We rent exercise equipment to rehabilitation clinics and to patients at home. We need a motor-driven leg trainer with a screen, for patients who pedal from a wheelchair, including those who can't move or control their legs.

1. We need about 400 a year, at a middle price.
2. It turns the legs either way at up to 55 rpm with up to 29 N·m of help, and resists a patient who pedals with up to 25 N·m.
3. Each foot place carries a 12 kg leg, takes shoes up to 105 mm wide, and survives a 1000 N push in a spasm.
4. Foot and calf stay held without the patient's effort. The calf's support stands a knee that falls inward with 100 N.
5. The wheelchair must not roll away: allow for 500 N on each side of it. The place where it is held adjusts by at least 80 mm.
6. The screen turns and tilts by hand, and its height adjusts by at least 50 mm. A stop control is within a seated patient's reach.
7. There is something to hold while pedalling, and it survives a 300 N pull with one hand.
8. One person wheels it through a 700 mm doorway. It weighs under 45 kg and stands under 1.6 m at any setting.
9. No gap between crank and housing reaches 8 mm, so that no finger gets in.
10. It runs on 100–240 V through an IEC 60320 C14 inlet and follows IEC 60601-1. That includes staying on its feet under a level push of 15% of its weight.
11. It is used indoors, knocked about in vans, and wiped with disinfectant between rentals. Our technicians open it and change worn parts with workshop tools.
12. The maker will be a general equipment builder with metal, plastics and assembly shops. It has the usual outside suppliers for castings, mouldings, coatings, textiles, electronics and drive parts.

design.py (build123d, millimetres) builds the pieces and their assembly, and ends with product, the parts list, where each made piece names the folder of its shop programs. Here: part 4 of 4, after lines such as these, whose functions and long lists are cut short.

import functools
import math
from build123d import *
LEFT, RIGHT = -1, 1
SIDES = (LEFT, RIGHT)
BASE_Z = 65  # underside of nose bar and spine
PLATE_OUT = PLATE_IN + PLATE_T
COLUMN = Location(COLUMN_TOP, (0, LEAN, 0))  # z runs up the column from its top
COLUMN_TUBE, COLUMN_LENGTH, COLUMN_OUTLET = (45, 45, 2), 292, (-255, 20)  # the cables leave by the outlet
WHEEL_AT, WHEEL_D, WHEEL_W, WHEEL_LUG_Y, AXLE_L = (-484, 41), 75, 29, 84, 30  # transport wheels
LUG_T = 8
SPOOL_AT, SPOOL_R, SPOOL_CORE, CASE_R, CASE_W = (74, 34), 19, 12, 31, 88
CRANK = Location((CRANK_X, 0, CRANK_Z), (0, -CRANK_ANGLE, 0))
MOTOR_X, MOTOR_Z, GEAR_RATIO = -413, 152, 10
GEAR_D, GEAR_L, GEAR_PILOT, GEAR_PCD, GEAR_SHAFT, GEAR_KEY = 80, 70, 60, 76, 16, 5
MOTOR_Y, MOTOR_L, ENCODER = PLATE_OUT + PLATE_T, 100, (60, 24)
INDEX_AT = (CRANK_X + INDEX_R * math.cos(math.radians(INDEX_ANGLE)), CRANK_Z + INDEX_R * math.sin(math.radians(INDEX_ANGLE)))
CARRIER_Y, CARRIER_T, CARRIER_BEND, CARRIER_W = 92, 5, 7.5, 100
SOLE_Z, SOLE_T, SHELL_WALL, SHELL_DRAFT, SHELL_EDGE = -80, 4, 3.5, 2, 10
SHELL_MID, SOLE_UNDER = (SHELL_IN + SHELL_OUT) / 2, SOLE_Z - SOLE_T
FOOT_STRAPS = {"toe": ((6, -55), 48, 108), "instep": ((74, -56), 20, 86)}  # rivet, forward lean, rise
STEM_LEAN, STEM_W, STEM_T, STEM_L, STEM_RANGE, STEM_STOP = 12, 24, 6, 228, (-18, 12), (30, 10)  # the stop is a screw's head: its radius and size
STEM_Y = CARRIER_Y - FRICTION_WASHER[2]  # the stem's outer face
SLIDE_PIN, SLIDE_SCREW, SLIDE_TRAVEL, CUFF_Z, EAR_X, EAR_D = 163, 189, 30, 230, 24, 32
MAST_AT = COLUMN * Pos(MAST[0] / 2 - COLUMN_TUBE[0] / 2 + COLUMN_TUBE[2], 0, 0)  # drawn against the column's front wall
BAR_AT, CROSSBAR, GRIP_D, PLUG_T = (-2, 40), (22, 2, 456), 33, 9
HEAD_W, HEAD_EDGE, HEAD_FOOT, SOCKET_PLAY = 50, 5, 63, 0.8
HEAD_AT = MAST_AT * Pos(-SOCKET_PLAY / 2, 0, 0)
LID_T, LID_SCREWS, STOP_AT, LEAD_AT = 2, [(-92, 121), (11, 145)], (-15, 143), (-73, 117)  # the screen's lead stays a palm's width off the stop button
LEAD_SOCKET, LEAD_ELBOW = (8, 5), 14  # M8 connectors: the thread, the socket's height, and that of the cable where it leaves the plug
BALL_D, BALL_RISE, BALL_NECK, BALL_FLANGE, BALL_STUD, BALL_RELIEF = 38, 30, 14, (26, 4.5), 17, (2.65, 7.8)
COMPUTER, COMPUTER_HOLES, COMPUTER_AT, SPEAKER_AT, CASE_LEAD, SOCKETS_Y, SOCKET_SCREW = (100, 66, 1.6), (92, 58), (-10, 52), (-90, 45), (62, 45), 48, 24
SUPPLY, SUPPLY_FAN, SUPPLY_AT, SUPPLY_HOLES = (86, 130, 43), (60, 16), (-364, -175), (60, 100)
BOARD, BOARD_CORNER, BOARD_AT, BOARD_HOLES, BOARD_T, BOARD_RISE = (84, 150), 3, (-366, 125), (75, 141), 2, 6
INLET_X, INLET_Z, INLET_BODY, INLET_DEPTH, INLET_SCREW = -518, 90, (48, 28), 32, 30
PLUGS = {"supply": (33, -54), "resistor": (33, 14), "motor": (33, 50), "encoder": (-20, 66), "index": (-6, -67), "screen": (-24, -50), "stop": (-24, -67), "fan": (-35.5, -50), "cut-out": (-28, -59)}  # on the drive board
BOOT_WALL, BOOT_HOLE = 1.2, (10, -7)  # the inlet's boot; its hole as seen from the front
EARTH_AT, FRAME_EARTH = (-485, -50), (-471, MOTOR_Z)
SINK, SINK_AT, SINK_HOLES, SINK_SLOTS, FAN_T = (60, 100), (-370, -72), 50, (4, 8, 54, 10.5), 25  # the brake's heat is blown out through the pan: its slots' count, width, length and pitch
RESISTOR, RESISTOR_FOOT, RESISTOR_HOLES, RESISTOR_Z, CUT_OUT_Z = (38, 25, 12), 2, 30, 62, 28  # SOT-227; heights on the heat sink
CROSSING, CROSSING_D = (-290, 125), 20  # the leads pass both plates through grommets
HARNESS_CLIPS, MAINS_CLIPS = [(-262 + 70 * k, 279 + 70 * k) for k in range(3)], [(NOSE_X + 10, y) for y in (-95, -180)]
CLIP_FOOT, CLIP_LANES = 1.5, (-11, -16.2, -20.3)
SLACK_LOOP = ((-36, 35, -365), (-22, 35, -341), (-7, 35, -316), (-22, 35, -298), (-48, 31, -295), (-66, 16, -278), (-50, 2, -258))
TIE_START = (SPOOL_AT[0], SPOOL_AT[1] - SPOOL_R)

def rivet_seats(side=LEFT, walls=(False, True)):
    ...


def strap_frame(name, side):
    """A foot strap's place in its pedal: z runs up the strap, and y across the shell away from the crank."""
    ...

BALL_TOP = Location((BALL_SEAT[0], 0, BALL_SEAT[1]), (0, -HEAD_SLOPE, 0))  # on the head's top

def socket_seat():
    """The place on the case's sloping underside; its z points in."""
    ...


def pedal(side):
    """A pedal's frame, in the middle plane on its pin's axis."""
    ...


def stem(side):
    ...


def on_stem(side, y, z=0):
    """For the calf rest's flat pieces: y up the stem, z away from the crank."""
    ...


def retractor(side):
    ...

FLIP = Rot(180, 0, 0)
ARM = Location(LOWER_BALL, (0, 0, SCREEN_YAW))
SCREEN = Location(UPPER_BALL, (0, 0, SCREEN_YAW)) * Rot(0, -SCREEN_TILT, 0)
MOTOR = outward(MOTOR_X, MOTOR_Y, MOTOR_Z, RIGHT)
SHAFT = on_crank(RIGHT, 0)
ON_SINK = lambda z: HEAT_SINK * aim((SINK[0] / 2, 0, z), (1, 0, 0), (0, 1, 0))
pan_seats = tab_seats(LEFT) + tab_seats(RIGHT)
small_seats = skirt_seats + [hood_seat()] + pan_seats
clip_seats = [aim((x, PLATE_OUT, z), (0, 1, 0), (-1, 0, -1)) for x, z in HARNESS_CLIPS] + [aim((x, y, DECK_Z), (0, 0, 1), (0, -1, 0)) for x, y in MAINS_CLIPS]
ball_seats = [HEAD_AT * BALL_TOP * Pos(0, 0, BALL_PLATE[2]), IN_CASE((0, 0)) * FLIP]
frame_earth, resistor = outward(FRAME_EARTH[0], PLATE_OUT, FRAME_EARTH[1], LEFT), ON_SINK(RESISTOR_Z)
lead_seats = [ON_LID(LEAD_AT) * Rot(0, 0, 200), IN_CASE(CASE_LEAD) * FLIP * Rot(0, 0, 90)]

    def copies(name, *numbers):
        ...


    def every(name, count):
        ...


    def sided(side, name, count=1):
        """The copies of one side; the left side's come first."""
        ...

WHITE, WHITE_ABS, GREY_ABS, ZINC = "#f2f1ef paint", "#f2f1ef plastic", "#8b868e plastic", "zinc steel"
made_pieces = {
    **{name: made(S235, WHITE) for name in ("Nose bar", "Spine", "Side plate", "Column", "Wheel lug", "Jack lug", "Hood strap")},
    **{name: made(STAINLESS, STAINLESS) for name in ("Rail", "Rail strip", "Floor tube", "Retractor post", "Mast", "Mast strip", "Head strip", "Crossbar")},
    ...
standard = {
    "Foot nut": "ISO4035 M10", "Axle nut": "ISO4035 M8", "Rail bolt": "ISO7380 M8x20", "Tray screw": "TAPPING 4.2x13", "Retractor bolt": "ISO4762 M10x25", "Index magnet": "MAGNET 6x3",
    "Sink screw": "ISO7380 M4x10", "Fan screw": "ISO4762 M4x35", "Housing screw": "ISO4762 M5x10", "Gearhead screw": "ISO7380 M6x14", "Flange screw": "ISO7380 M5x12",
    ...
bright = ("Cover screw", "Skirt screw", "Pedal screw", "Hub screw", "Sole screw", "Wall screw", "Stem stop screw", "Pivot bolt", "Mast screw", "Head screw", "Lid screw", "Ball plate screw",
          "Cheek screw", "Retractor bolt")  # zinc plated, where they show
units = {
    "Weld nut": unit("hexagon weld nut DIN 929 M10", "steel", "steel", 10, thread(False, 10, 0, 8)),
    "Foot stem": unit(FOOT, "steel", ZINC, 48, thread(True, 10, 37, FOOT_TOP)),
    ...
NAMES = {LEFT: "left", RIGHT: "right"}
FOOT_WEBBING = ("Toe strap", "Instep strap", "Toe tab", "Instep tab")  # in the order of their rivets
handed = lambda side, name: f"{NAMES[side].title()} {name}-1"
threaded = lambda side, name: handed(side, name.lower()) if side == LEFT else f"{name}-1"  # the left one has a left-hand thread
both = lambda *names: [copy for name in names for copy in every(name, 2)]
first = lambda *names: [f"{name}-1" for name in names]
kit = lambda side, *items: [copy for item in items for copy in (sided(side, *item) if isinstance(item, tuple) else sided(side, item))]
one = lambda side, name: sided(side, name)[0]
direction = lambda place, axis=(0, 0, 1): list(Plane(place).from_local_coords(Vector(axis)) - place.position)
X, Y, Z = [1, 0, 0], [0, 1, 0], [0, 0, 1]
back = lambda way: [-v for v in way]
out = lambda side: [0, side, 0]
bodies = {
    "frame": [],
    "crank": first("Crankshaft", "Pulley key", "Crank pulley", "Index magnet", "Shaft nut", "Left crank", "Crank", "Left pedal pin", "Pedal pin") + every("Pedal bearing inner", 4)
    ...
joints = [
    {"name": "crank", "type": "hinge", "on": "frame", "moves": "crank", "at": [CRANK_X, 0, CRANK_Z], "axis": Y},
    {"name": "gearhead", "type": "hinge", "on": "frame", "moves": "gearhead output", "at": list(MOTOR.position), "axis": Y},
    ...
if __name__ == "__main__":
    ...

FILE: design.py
    joins = [
        ["Spine-1", "Nose bar-1", "weld"], ["Jack lug-1", "Side plate-2", "weld"], ["Rail-1", "Floor tube-1", "weld"], ["Rail strip-1", "Rail-1", "weld"],
        *[[copy, "Mast-1", "weld"] for copy in first("Crossbar", "Mast strip", "Head strip")],
        *[[plate, other, "weld"] for plate in both("Side plate") for other in first("Nose bar", "Spine", "Column", "Hood strap")],
        *[[copy, "Nose bar-1", "weld"] for copy in both("Wheel lug", "Weld nut")],
        *[[copy, "Floor tube-1", "weld"] for copy in both("Retractor post") + copies("Weld nut", 3, 4)],
        *[[copy, "Floor pan-1", "press"] for copy in every("Tab standoff", len(pan_seats)) + both("Inlet nut") + first("Earth stud")],
        *[[copy, "Screen case-1", "press"] for copy in every("Computer standoff", 4)],
        ["Bar cover-1", "Bar tray-1", "glue"], ["Index magnet-1", "Crank pulley-1", "glue"], ["Touch panel-1", "Bezel-1", "glue"], ["Speaker-1", "Screen case-1", "glue"], ["Grommet-1", "Column-1", "snap"],
        ["Case doubler-1", "Screen case-1", "glue"], ["Inlet boot-1", "Mains inlet-1", "press"], ["Boot tie-1", "Inlet boot-1", "clamp"],
        *[[handed(side, "strip"), handed(side, name), "glue"] for side in SIDES for name in ("cover", "skirt")],
        ["Ridge strip-1", "Left cover-1", "glue"], ["Rear strip-1", "Left cover-1", "glue"], ["Rear strip-1", "Left skirt-1", "glue"],
    ]
    stops, slings = [], []
    for side, name in NAMES.items():
        bodies |= {
            f"{name} pedal": [handed(side, piece) for piece in ("carrier", "shell", "wall plate")] + kit(side, ("Pedal bearing outer", 2), "Pedal hub", ("Hub screw", 3), ("Sole screw", 4), ("Wall spacer", 2), ("Wall screw", 2), *FOOT_WEBBING,
                                                                                 ("Plate rivet", 2), ("Strap rivet", 2), ("Rivet washer", 4), "Stem stop screw", "Stem stop nut", "Friction washer", "Pivot washer", "Pivot bolt", "Pivot spring", "Pivot nut"),
            f"{name} stem": kit(side, "Calf stem", "Stem sleeve", ("Calf strap", 2)),
            f"{name} cuff": kit(side, "Cuff slide", "Slide pin", "Thumb screw", "Calf cuff", "Cuff pad", ("Cuff knob", 2), ("Cuff screw", 2)),
            f"{name} spool": kit(side, "Retractor spool"),
            f"{name} wheel": kit(side, "Transport wheel"),
        }
        joints += [
            # A pedal turns freely all round its pin; in use the foot and the calf keep it upright
            {"name": f"{name} pedal", "type": "hinge", "on": "crank", "moves": f"{name} pedal", "at": list((pedal(side) * Pos(0, side * CARRIER_Y, 0)).position), "axis": Y, "slack": True, "holds_by": "load"},
            {"name": f"{name} calf rest", "type": "hinge", "on": f"{name} pedal", "moves": f"{name} stem", "at": list(on_stem(side, STEM_Y).position), "axis": Y, "range": list(STEM_RANGE),
             "holds_by": kit(side, "Friction washer", "Calf stem")},
            {"name": f"{name} cuff height", "type": "slide", "on": f"{name} stem", "moves": f"{name} cuff", "at": list(on_stem(side, STEM_Y, SLIDE_SCREW).position), "axis": direction(stem(side)), "range": [0, SLIDE_TRAVEL],
             "holds_by": kit(side, "Thumb screw", "Calf stem")},
            {"name": f"{name} spool", "type": "hinge", "on": "frame", "moves": f"{name} spool", "at": list((retractor(side) * Pos(SPOOL_AT[0], 0, SPOOL_AT[1])).position), "axis": direction(retractor(side), Y),
             "holds_by": kit(side, "Retractor spool", "Retractor case")},
            {"name": f"{name} wheel", "type": "hinge", "on": "frame", "moves": f"{name} wheel", "at": [WHEEL_AT[0], side * (WHEEL_LUG_Y + LUG_T + AXLE_L / 2), WHEEL_AT[1]], "axis": Y},
        ]
        stops += [{"joint": f"{name} calf rest", "at": at, "between": kit(side, "Calf stem", "Stem stop screw")} for at in STEM_RANGE]
        stops += [{"joint": f"{name} cuff height", "at": at, "between": kit(side, end, "Calf stem")} for at, end in ((0, "Slide pin"), (SLIDE_TRAVEL, "Thumb screw"))]
        slings += [[one(side, "Tie strap"), f"{name} spool", "frame"]]
        joins += [
            [one(side, "Main bearing inner"), "Crankshaft-1", "press"], [*kit(side, "Plate grommet", "Side plate"), "snap"],
            *[[copy, one(side, "Pedal hub"), "press"] for copy in sided(side, "Pedal bearing outer", 2)], [*kit(side, "Ball pin", "Ball stud"), "press"],
            [*kit(side, "Slide pin", "Cuff slide"), "press"], [*kit(side, "Cuff pad", "Calf cuff"), "glue"], [*kit(side, "Stem sleeve", "Calf stem"), "glue"],
            *[[copy, one(side, "Stem sleeve"), "sew"] for copy in sided(side, "Calf strap", 2)],
            *[[*kit(side, "Tie strap", other), "tie"] for other in ("Hook", "Retractor spool")],  # a sewn loop through the eye, and a sewn end in the spool's slot
            *[[*pair, "stake"] for pair in zip(kit(side, ("Plate rivet", 2), ("Strap rivet", 2)), kit(side, *FOOT_WEBBING))],
            [*kit(side, "Guide pin", "Arm half"), "press"], [one(side, "Grip"), "Crossbar-1", "glue"], [one(side, "Grip plug"), "Crossbar-1", "glue"],
        ]

    def put(names, way=None, travel=40):
        """A step of the order; the way is a direction."""
        step = {"put": [names] if isinstance(names, str) else names}
        return step | {"from": direction(way) if isinstance(way, Location) else way, "travel": travel} if way is not None else step

    def group(name, way, travel, *steps):
        return [{"group": name, "steps": list(steps)}, put("@" + name, way, travel)]

    def in_turn(names, ways, travel=40):
        return [put(name, way, travel) for name, way in zip(names, ways)]

    def pedal_steps(side):
        inner, outer, up = sided(side, "Pedal bearing inner", 2), sided(side, "Pedal bearing outer", 2), pedal(side)
        part = lambda name, way, travel=40, count=1: put(sided(side, name, count), way, travel)
        return [
            put(threaded(side, "Crank"), out(side)), part("Crank screw", out(side)), part("Crank cap", out(side), 20),
            put(threaded(side, "Pedal pin"), out(side)),
            *group(f"{NAMES[side]} pedal", out(side), 60,
                   put(handed(side, "carrier")), part("Stem stop screw", out(-side)), part("Stem stop nut", out(side), 15),
                   *group(f"{NAMES[side]} hub", out(side), 30, part("Pedal hub", None), put([inner[0], outer[0]], out(-side)), part("Pedal spacer", out(side)), put([inner[1], outer[1]], out(side))),
                   part("Hub screw", out(-side), 20, 3), part("Friction washer", out(-side)),
                   *group(f"{NAMES[side]} calf rest", out(-side), 60,
                          part("Calf stem", None), part("Stem sleeve", stem(side), 200), part("Calf strap", stem(side), 200, 2),
                          *group(f"{NAMES[side]} cuff", stem(side), 120, part("Cuff slide", None), part("Calf cuff", out(side)), part("Cuff screw", out(side), 20, 2), part("Cuff knob", out(-side), 20, 2), part("Cuff pad", out(side))),
                          part("Thumb screw", out(-side)), part("Slide pin", out(-side))),
                   part("Pivot washer", out(-side)), part("Pivot bolt", out(-side)), part("Pivot spring", out(side), 20), part("Pivot nut", out(side), 20), part("Wall spacer", out(side), 20, 2),
                   *group(f"{NAMES[side]} shell", out(side), 140, put(handed(side, "shell")), put(handed(side, "wall plate"), out(side), 20),
                          *[step for which in FOOT_STRAPS for step in (part(f"{which.title()} tab", up * strap_frame(which, side), 140), {"put": kit(side, f"{which.title()} strap"), "in_place": "threaded"})],
                          *in_turn(sided(side, "Rivet washer", 4), (up * seat for seat in rivet_seats(side)), 15),
                          *in_turn(kit(side, ("Plate rivet", 2), ("Strap rivet", 2)), (up * seat * FLIP for seat in rivet_seats(side)), 20)),
                   part("Sole screw", up, 20, 4), part("Wall screw", out(side), 30, 2)),
            part("Pedal washer", out(side), 30), part("Pedal screw", out(side), 30),
        ]

    def retractor_steps(side):
        return [put(kit(side, "Retractor case", "Retractor spool", "Tie strap"), Z), put(one(side, "Retractor washer"), Z), put(one(side, "Retractor bolt"), Z),
                {"put": kit(side, "Hook"), "along": one(side, "Tie strap")}]

    def shell_steps(side, *strips):
        return [*group(f"{NAMES[side]} side", out(side), 320, put(handed(side, "cover")), *[put(strip, out(-side), 320) for strip in (handed(side, "strip"), *strips)], put(handed(side, "skirt"), out(side), 320)),
                *[put(sided(side, name, 4), out(side)) for name in ("Well ring", "Cover screw")]]

    screen_front, arm_side = direction(SCREEN, X), direction(ARM, Y)
    order = [
        put("Nose bar-1"), put("Spine-1", X), put("Side plate-1", back(Y)), put("Column-1", Y), put("Hood strap-1", Y), put("Side plate-2", Y), put("Jack lug-1", Y), put(both("Wheel lug"), back(X)), put(both("Weld nut"), back(Z)),
        *group("floor bar", X, 300, put("Floor tube-1"), put("Rail-1", back(X)), put("Rail strip-1", back(X), 280), put(both("Retractor post"), Z), put(copies("Weld nut", 3, 4), back(Z)),
               put("Bar tray-1", back(Z), 60), put(every("Tray screw", 3), back(Z)), put("Bar cover-1", Z)),
        put(both("Rail washer"), back(Z)), put(both("Rail bolt"), back(Z)),
        *group("crank pulley", back(X), 620, put("Crank pulley-1"), put("Index magnet-1", Y), put("Belt-1", Y)),
        *group("crankshaft", back(Y), 110, put("Crankshaft-1"), put("Pulley key-1", direction(SHAFT, X))), put("Shaft nut-1", Y, 60),
        *[step for side, pack in zip(SIDES, first("Bearing shim", "Bearing spring")) for step in (
            put(kit(side, "Main bearing inner", "Main bearing outer"), out(side), 50),
            *group(f"{NAMES[side]} housing", out(side), 50, put(one(side, "Bearing housing")), put(pack, out(-side))), put(sided(side, "Housing screw", 4), out(side)),
            put(one(side, "Crank key"), direction(CRANK, (0, 0, side)), 8))],
        *group("gearmotor", Y, 70, put(first("Gearhead housing", "Gearhead output", "Motor stator", "Motor rotor", "Motor encoder")), put("Motor plate-1", back(Y), 60), put(every("Gearhead screw", 4), back(Y)), put("Motor pulley-1", back(Y))),
        put("Pulley flange-1", back(Y)), put("Flange screw-1", back(Y)), put(every("Slot washer", 4), Y), put(every("Slot screw", 4), Y), *group("jack", X, 30, put("Jack screw-1"), put("Jack nut-1", back(X))),
        put("Index switch-1", Y), put("Index screw-1", Y), put("Grommet-1", direction(COLUMN, back(X))), *in_turn(both("Plate grommet"), map(out, SIDES)),
        *[put(copy, back(Y)) for copy in ("Toothed washer-1", "Earth terminal-4", "Earth screw-1")],
        put(every("Cable clip", 3), Y), put(every("Harness screw", 3), Y), put(copies("Cable clip", 4, 5), Z), put(both("Mains clip screw"), Z),
        *group("floor pan", back(Z), 140, put("Floor pan-1"), *in_turn(every("Tab standoff", len(pan_seats)), (seat * FLIP for seat in pan_seats), 15), put(both("Inlet nut"), X), put("Earth stud-1", back(Z)),
               *[put(copy, Z) for copy in ("Earth terminal-1", "Earth nut-1", "Earth terminal-2", "Earth terminal-3", "Earth nut-2")],
               *group("drive board", Z, 40, put("Drive board-1"), put(every("Board standoff", 4), back(Z)), put(every("Board nut", 4), Z)), put(every("Board screw", 4), back(Z)),
               {"put": ["Power supply-1"], "path": [[0, 0, 15], [-20, 0, 0], [0, 0, 100]]}, put(every("Supply screw", 4), back(Z)), put("Mains inlet-1", back(X)), put(both("Inlet screw"), back(X)), put("Inlet boot-1", X), {"put": ["Boot tie-1"], "in_place": "tied"},
               *group("brake", Z, 40, put("Heat sink-1"), put(first("Brake resistor", "Thermal cut-out"), X), put(both("Resistor screw"), X), put("Fan-1", Z), put(every("Fan screw", 4), Z)), put(every("Sink screw", 4), back(Z))),
        put(every("Pan screw", 5), back(Z)),
        *[step for n in range(1, 5) for step in group(f"foot {n}", back(Z), 40, put([f"Foot stem-{n}", f"Foot pad-{n}"]), put(f"Foot nut-{n}", Z))],
        put(both("Transport wheel"), back(Z)), *in_turn(both("Wheel axle"), map(out, SIDES), 50), *in_turn(both("Axle nut"), (Y, back(Y)), 15),
        *[put(sided(side, "Cover standoff", 4), out(side)) for side in SIDES], *in_turn(every("Skirt standoff", 7), small_seats),
        put("Hood-1", COLUMN, 260),
        *group("mast", COLUMN, 200, put("Mast-1"), put("Mast strip-1", COLUMN * FLIP, 180), put("Head strip-1", COLUMN, 60), put("Crossbar-1", Y, 260), *[put(one(side, name), out(side), 220) for name in ("Grip", "Grip plug") for side in SIDES]), put(both("Mast screw"), direction(COLUMN, back(X))),
        *group("head", COLUMN, 70, put("Head-1"),
               *group("lower ball", HEAD_AT * BALL_TOP, 30, put("Ball stud-1"), put("Ball pin-1", ball_seats[0] * FLIP), put("Ball plate-1", ball_seats[0] * FLIP), put("Ball nut-1", HEAD_AT * BALL_TOP * FLIP)), put(every("Ball plate screw", 4), HEAD_AT * BALL_TOP, 12)),
        put(both("Head screw"), direction(COLUMN, X)),
        *group("head lid", Y, 40, put("Head lid-1"), put(first("Stop button", "Lead socket"), Y), put(first("Stop nut", "Socket nut"), back(Y))), put(both("Lid screw"), Y),
        *group("left arm half", back(arm_side), 40, put("Arm half-1"), put("Guide pin-1", arm_side)),
        *group("screen", arm_side, 150, put("Screen case-1"), put(every("Computer standoff", 4) + ["Lead socket-2"], back(screen_front)), put("Case doubler-1", screen_front),
               *group("upper ball", back(screen_front), 30, put("Ball stud-2"), put("Ball pin-2", screen_front)), put(["Ball nut-2", "Socket nut-2", "Speaker-1", "Screen computer-1"], screen_front, 50),
               put(every("Computer screw", 4), screen_front), put("Socket block-1", SCREEN * socket_seat() * FLIP), put(both("Socket screw"), SCREEN * socket_seat(), 12),
               *group("bezel", screen_front, 30, put("Bezel-1"), put("Touch panel-1", back(screen_front))),
               *[put(sided(side, "Cheek screw", 3), direction(SCREEN, out(side))) for side in SIDES], *in_turn(map(both, ("Case clip", "Clip screw", "Corner pad", "Pad screw")), (SCREEN, SCREEN, SCREEN * FLIP, SCREEN * FLIP))),
        *group("right arm half", arm_side, 40, put("Arm half-2"), put("Guide pin-2", back(arm_side))), put("Arm nut-1", back(arm_side)), put("Knob washer-1", arm_side), put("Wing knob-1", arm_side, 60),
        *in_turn(both("Lead plug"), lead_seats, 15),
        # The leads are drawn down the column and plugged in before the sides go on.
        *shell_steps(LEFT, "Ridge strip-1", "Rear strip-1"), *shell_steps(RIGHT), *in_turn(every("Skirt screw", len(small_seats)), small_seats),
        *[step for steps in (pedal_steps, retractor_steps) for side in SIDES for step in steps(side)],
    ]

    def cable(d, finish, *points):
        """Points are on the frame, or (body, point); the cable passes each one in the direction from its neighbour to its neighbour."""
        points = [(p[0], Vector(p[1])) if isinstance(p, tuple) and isinstance(p[0], str) else ("frame", Vector(p)) for p in points]
        way = lambda k: sum(((points[i + 1][1] - points[i][1]).normalized() for i in (k - 1, k) if 0 <= i < len(points) - 1), Vector()).normalized()
        return {"d": d, "finish": finish, "through": [[body, list(at), list(way(k))] for k, (body, at) in enumerate(points)]}

    def plugged(name, *rises, x=0, y=0):
        return [(BOARD_AT[0] + PLUGS[name][0] + x, BOARD_AT[1] + PLUGS[name][1] + y, BASE_Z + BOARD_RISE + BOARD_T + rise) for rise in (0, *rises)]

    def on(place, *points, body=None):
        return [(body, (place * Pos(*p)).position) if body else (place * Pos(*p)).position for p in points]

    def clipped(seats, lane):
        return [point for seat in seats for point in on(seat, (0, CLIP_LANES[lane], 4.5))]

    def up_the_column(y, lane):
        """Through the clips on the right plate and a slack loop to the column's outlet, then up inside, behind the crossbar."""
        loop = [(x + (y if k == 0 else 0), out + y, z) for k, (x, out, z) in enumerate(SLACK_LOOP)]
        return clipped(clip_seats[:3], lane) + on(
            COLUMN, *loop, (-24, y, COLUMN_OUTLET[0]), (-2, y, -232), (0, y, -150), (8, y, -10), (12.5, y, BAR_AT[1]), (3, y, 80), (-7, y, 112))

    def to_supply(lane):
        """Over the nose bar, through its clips, to the mains terminals."""
        x = MAINS_CLIPS[0][0] + CLIP_LANES[lane]
        return [(x - 2, -70, 101), *clipped(clip_seats[3:], lane), (x + 6, mains_end + 6 - 4 * lane, 104 + 3 * lane), (-402 + 10 * lane, mains_end, 115 + 3 * lane), (-386 + 10 * lane, mains_end, terminal_z)]

    def from_inlet(y, z):
        """From its terminal through the boot's hole."""
        return [(INLET_X + INLET_DEPTH + run, y - BOOT_HOLE[0], INLET_Z + BOOT_HOLE[1] + z) for run in (0, 12, 20)]

    mains_end, low_end, terminal_z = SUPPLY_AT[1] - SUPPLY[1] / 2 + 6, SUPPLY_AT[1] + SUPPLY[1] / 2 - 6, BASE_Z + 20
    across = lambda x, z: [(CROSSING[0] + x, y, CROSSING[1] + z) for y in (-38, -20, 20, 38)]  # through the plates' grommets, under the belt

    product = {
        "name": "Active-passive leg trainer",
        "yearly": 400,
        "pieces": {name: {"folder": name.lower().replace(" ", "_"), **piece} for name, piece in made_pieces.items()} | {name: {"bought": size} | ({"finish": ZINC} if name in bright else {}) for name, size in standard.items()} | units,
        "bodies": bodies,
        "joins": joins,
        "joints": joints,
        "stops": stops,
        "slings": slings,
        "couples": [{"follows": "gearhead", "drive": "crank", "between": ["Motor pulley-1", "Crank pulley-1"], "belt": "Belt-1"},
                    {"follows": "motor rotor", "drive": "gearhead", "ratio": GEAR_RATIO, "between": ["Motor rotor-1", "Gearhead output-1"], "unit": True}],
        # 0.8 N m x 50 at 85% gives 34 N m at 13 A, a sine of 14.4 A crest, where the board's own trip cuts the bridge; the controller allows 29 N m and 55 rpm.
        "drives": [{"joint": "crank", "by": ["Motor stator-1", "Motor rotor-1"], "rated": 29, "peak": 34, "speed": 330, "brake": False}],
        "tools": [{"on": handed(side, "shell"), "at": list((pedal(side) * Pos(0, side * SHELL_MID, SOLE_Z)).position), "payload_kg": 12} for side in SIDES],  # a leg each
        # Mains, 100-240 V, 4.5 A at most: from the inlet's switch and fuses, under its boot, to the supply. Earth lies under its own nut on the pan's stud; from there it goes to the supply and to the frame.
        # 24 V, 16.7 A at most and 11.5 A at full assist: from the supply over an 18 A plug to the drive board's 15 A fuse. The stop relay and a blocking diode pass it to the link of bridge and brake chopper.
        # 12 V for the gate drivers, 5 V for encoder, index switch and CAN, and 3.3 V for the controller are made on the board.
        # Motor, 13 A at most, 14.4 A at the crest: three-phase bridge in sine drive with a shunt in phases U and W, an 18 A plug, three cores of 1.5 mm2. Encoder with Hall tracks: the controller's timer, eight cores. Index switch: an input, three cores.
        # Torque limit: a third shunt, in the link, feeds a filter and a latching comparator that shuts the gate drivers and drops the relay at 14.4 A, whatever the controller and the phase shunts do.
        # Brake resistor, 6.2 A in pulses and 105 W at 25 N m and 55 rpm: the chopper, two silicone cores. It is locked out under 17 V and holds the link under 30 V by itself, which lets a patient pedal to 90 rpm. The drive has no holding brake.
        # Fan, 24 V 0.1 A, two cores: it draws air in by the lobes' vents and blows it down the heat sink, which runs 42 K over the air at 105 W. Thermal cut-out: in line with the relay's coil, two cores.
        # Stop button, four cores: one break contact feeds the relay's coil, the other the gate drivers, so either cuts the bridge.
        # Screen: 24 V, 1 A, and CAN, four cores, with a plugged lead between head and case; its computer feeds panel, speaker and sockets. The leads in the column have 70 mm of slack for the mast.
        "cables": [
            cable(2.5, "brown plastic", *from_inlet(2, 2), (-459, -30, 90), (-458, -46, 98), *to_supply(0)),
            cable(2.5, "blue plastic", *from_inlet(-2, 2), (-462, -32, 90), (-462, -48, 98), *to_supply(1)),
            cable(2.5, "#9fbf2a plastic", *from_inlet(0, -2), (-461, -24, 76), (-470, -38, 70), (EARTH_AT[0] + 3, EARTH_AT[1] + 3, BASE_Z + 0.8)),
            cable(2.5, "#9fbf2a plastic", (EARTH_AT[0] + 3, EARTH_AT[1] - 3, BASE_Z + 4.4), (-472, -56, 82), (-460, -60, 98), *to_supply(2)),
            cable(2.5, "#9fbf2a plastic", (EARTH_AT[0] - 4, EARTH_AT[1], BASE_Z + 5.2), (-498, -48, 86), (-488, -40, 122), (FRAME_EARTH[0] - 1, -PLATE_OUT - 1.3, FRAME_EARTH[1] - 4)),
            *[cable(3.5, colour, (x, low_end, terminal_z), (x + 4, low_end + 2, z - 16), (-322, -106, z - 10), (-304, -72, z), *across(-3, z - CROSSING[1]), (-306, 56, z), *plugged("supply", 32, y=y)[::-1])
              for colour, x, z, y in (("red plastic", -348, 122, -4), ("black plastic", -360, 128, 4))],
            *[cable(2.5, "white rubber", *on(resistor, (0, end * 7, RESISTOR[2]), (2, end * 7, 24)), (-297, -56, CROSSING[1] + end * 5), *across(3, end * 3),
                    (-298, 64, 128 + end * 3), (-322, 118, 122), *plugged("resistor", 26, y=end * 2)[::-1]) for end in SIDES],
            cable(2.5, "black plastic", (SINK_AT[0] + SINK[0] / 2, SINK_AT[1] + 20, BASE_Z + SINK[1] + 4), (-318, -54, 164), (-296, -54, 140), *across(0, 6), (-310, 62, 134), (-350, 84, 108), (-385, 80, 98), *plugged("fan", 14)[::-1]),
            *[cable(1.6, "white rubber", *on(ON_SINK(CUT_OUT_Z), (-4 * end, 0, 12), (2 - 3 * end, 2, 24)), (-296 + end, -56, 110), *across(end, -6),
                    (-312, 52 + end, 112), (-350, 50 + end, 98), (-382, 60 + end, 96), *plugged("cut-out", 12, x=-2 * end)[::-1]) for end in SIDES],
            cable(7, "black rubber", *plugged("motor", 40), (-330, 178, 135), (-345, 180, MOTOR_Z), *on(MOTOR, (GEAR_D / 2 + 10, 0, GEAR_L + MOTOR_L - 22))),
            cable(5, "grey plastic", *plugged("encoder", 18), (-352, 208, 112), (-345, 214, 138), (-360, 214, MOTOR_Z), *on(MOTOR, (ENCODER[0] / 2 + 6, 0, GEAR_L + MOTOR_L + 12))),
            cable(3, "black plastic", *plugged("index", 20), (-345, 58, 120), (-312, 56, 172), (-275, 36, 232), *clipped(clip_seats[:3], 2), (-85, 32, 440), (INDEX_AT[0] - 12, PLATE_OUT + 3, INDEX_AT[1])),
            cable(4, "black plastic", *plugged("stop", 18), (-358, 66, 108), (-325, 62, 160), (-305, 45, 205), *up_the_column(3.5, 1), *on(HEAD_AT, (-7, -4, 122), (-9, -14, 133), (STOP_AT[0], -12, STOP_AT[1]), (STOP_AT[0], HEAD_W / 2 + LID_T - 28, STOP_AT[1]))),
            cable(5.5, "grey plastic", *plugged("screen", 16), (-360, 82, 106), (-335, 72, 160), (-314, 48, 208), *up_the_column(-3.5, 0), *on(HEAD_AT, (-14, -6, 130), (-36, -12, 132), (-60, -12, 120), (LEAD_AT[0], -4, LEAD_AT[1]), (LEAD_AT[0], HEAD_W / 2 + LID_T - 16, LEAD_AT[1]))),
            cable(5, "black plastic", *on(lead_seats[0], (18, 0, LEAD_ELBOW), (40, 0, LEAD_ELBOW + 4)), (40, 72, 985), (52, 84, 1030), *on(lead_seats[1], (70, 0, LEAD_ELBOW + 22), (40, 0, LEAD_ELBOW + 3), (18, 0, LEAD_ELBOW), body="screen")),
            cable(4, "grey plastic", *on(SCREEN, (BALL_RISE + 16, *CASE_LEAD), (58, 56, 36), (58, 34, 24), (46, 21, 24), body="screen")),
            cable(1, "white plastic", *on(SCREEN, (43, -10, 80), (60, -10, 92), (79, -10, 84), body="screen")),
            *[cable(1.5, colour, *on(SCREEN, (46, -42, 22 + z), (54, -58, 28 + z), (50, -78, 38 + z), (40, -86, 43 + z), body="screen")) for colour, z in (("red plastic", 0), ("black plastic", 3))],
            cable(3, "black plastic", *on(SCREEN, (48, 26, 24), (58, 36, 6), body="screen"), *on(SCREEN * socket_seat(), (0, 0, 14), (0, 0, 0), body="screen")),
        ],
        "order": order,
        "show": [{"move": {"swivel.turn": 25, "screen.turn": -15, "left calf rest": -15, "right calf rest": -15, "left cuff height": 20, "right cuff height": 20}, "seconds": 1},
                 {"move": {"crank": -720, "left pedal": 720, "right pedal": 720}, "seconds": 3.5, "steady": True},
                 {"move": {"crank": -360, "left pedal": 360, "right pedal": 360}, "seconds": 2, "steady": True}],
        "spec": {"size": [None, 600, 1300], "grams": 35000, "volts": 230, "watts": 400, "loads": [
            {"joint": "crank", "newton_metres": 29},
            *[{"on": handed(side, "shell"), "newtons": push, "way": back(direction(pedal(side))), "at": list((pedal(side) * Pos(0, side * SHELL_MID, SOLE_Z)).position)}
              for side, push in ((LEFT, 440), (RIGHT, 1000))],  # full assist and a leg's weight; an extensor spasm, which the crank meets near dead centre
            {"on": "Crossbar-1", "newtons": 300, "way": X, "at": list((MAST_AT * Pos(BAR_AT[0], 50 - CROSSBAR[2] / 2, BAR_AT[1])).position)},
            {"on": "Calf cuff-1", "newtons": 100, "way": Y, "at": list(on_stem(LEFT, STEM_Y + STEM_T, CUFF_Z).position)},  # a knee that falls inward
            {"on": "Retractor case-1", "newtons": 500, "way": X, "at": list((retractor(LEFT) * Pos(SPOOL_AT[0], 0, TIE_START[1])).position)}]},  # the strap's pull
    }
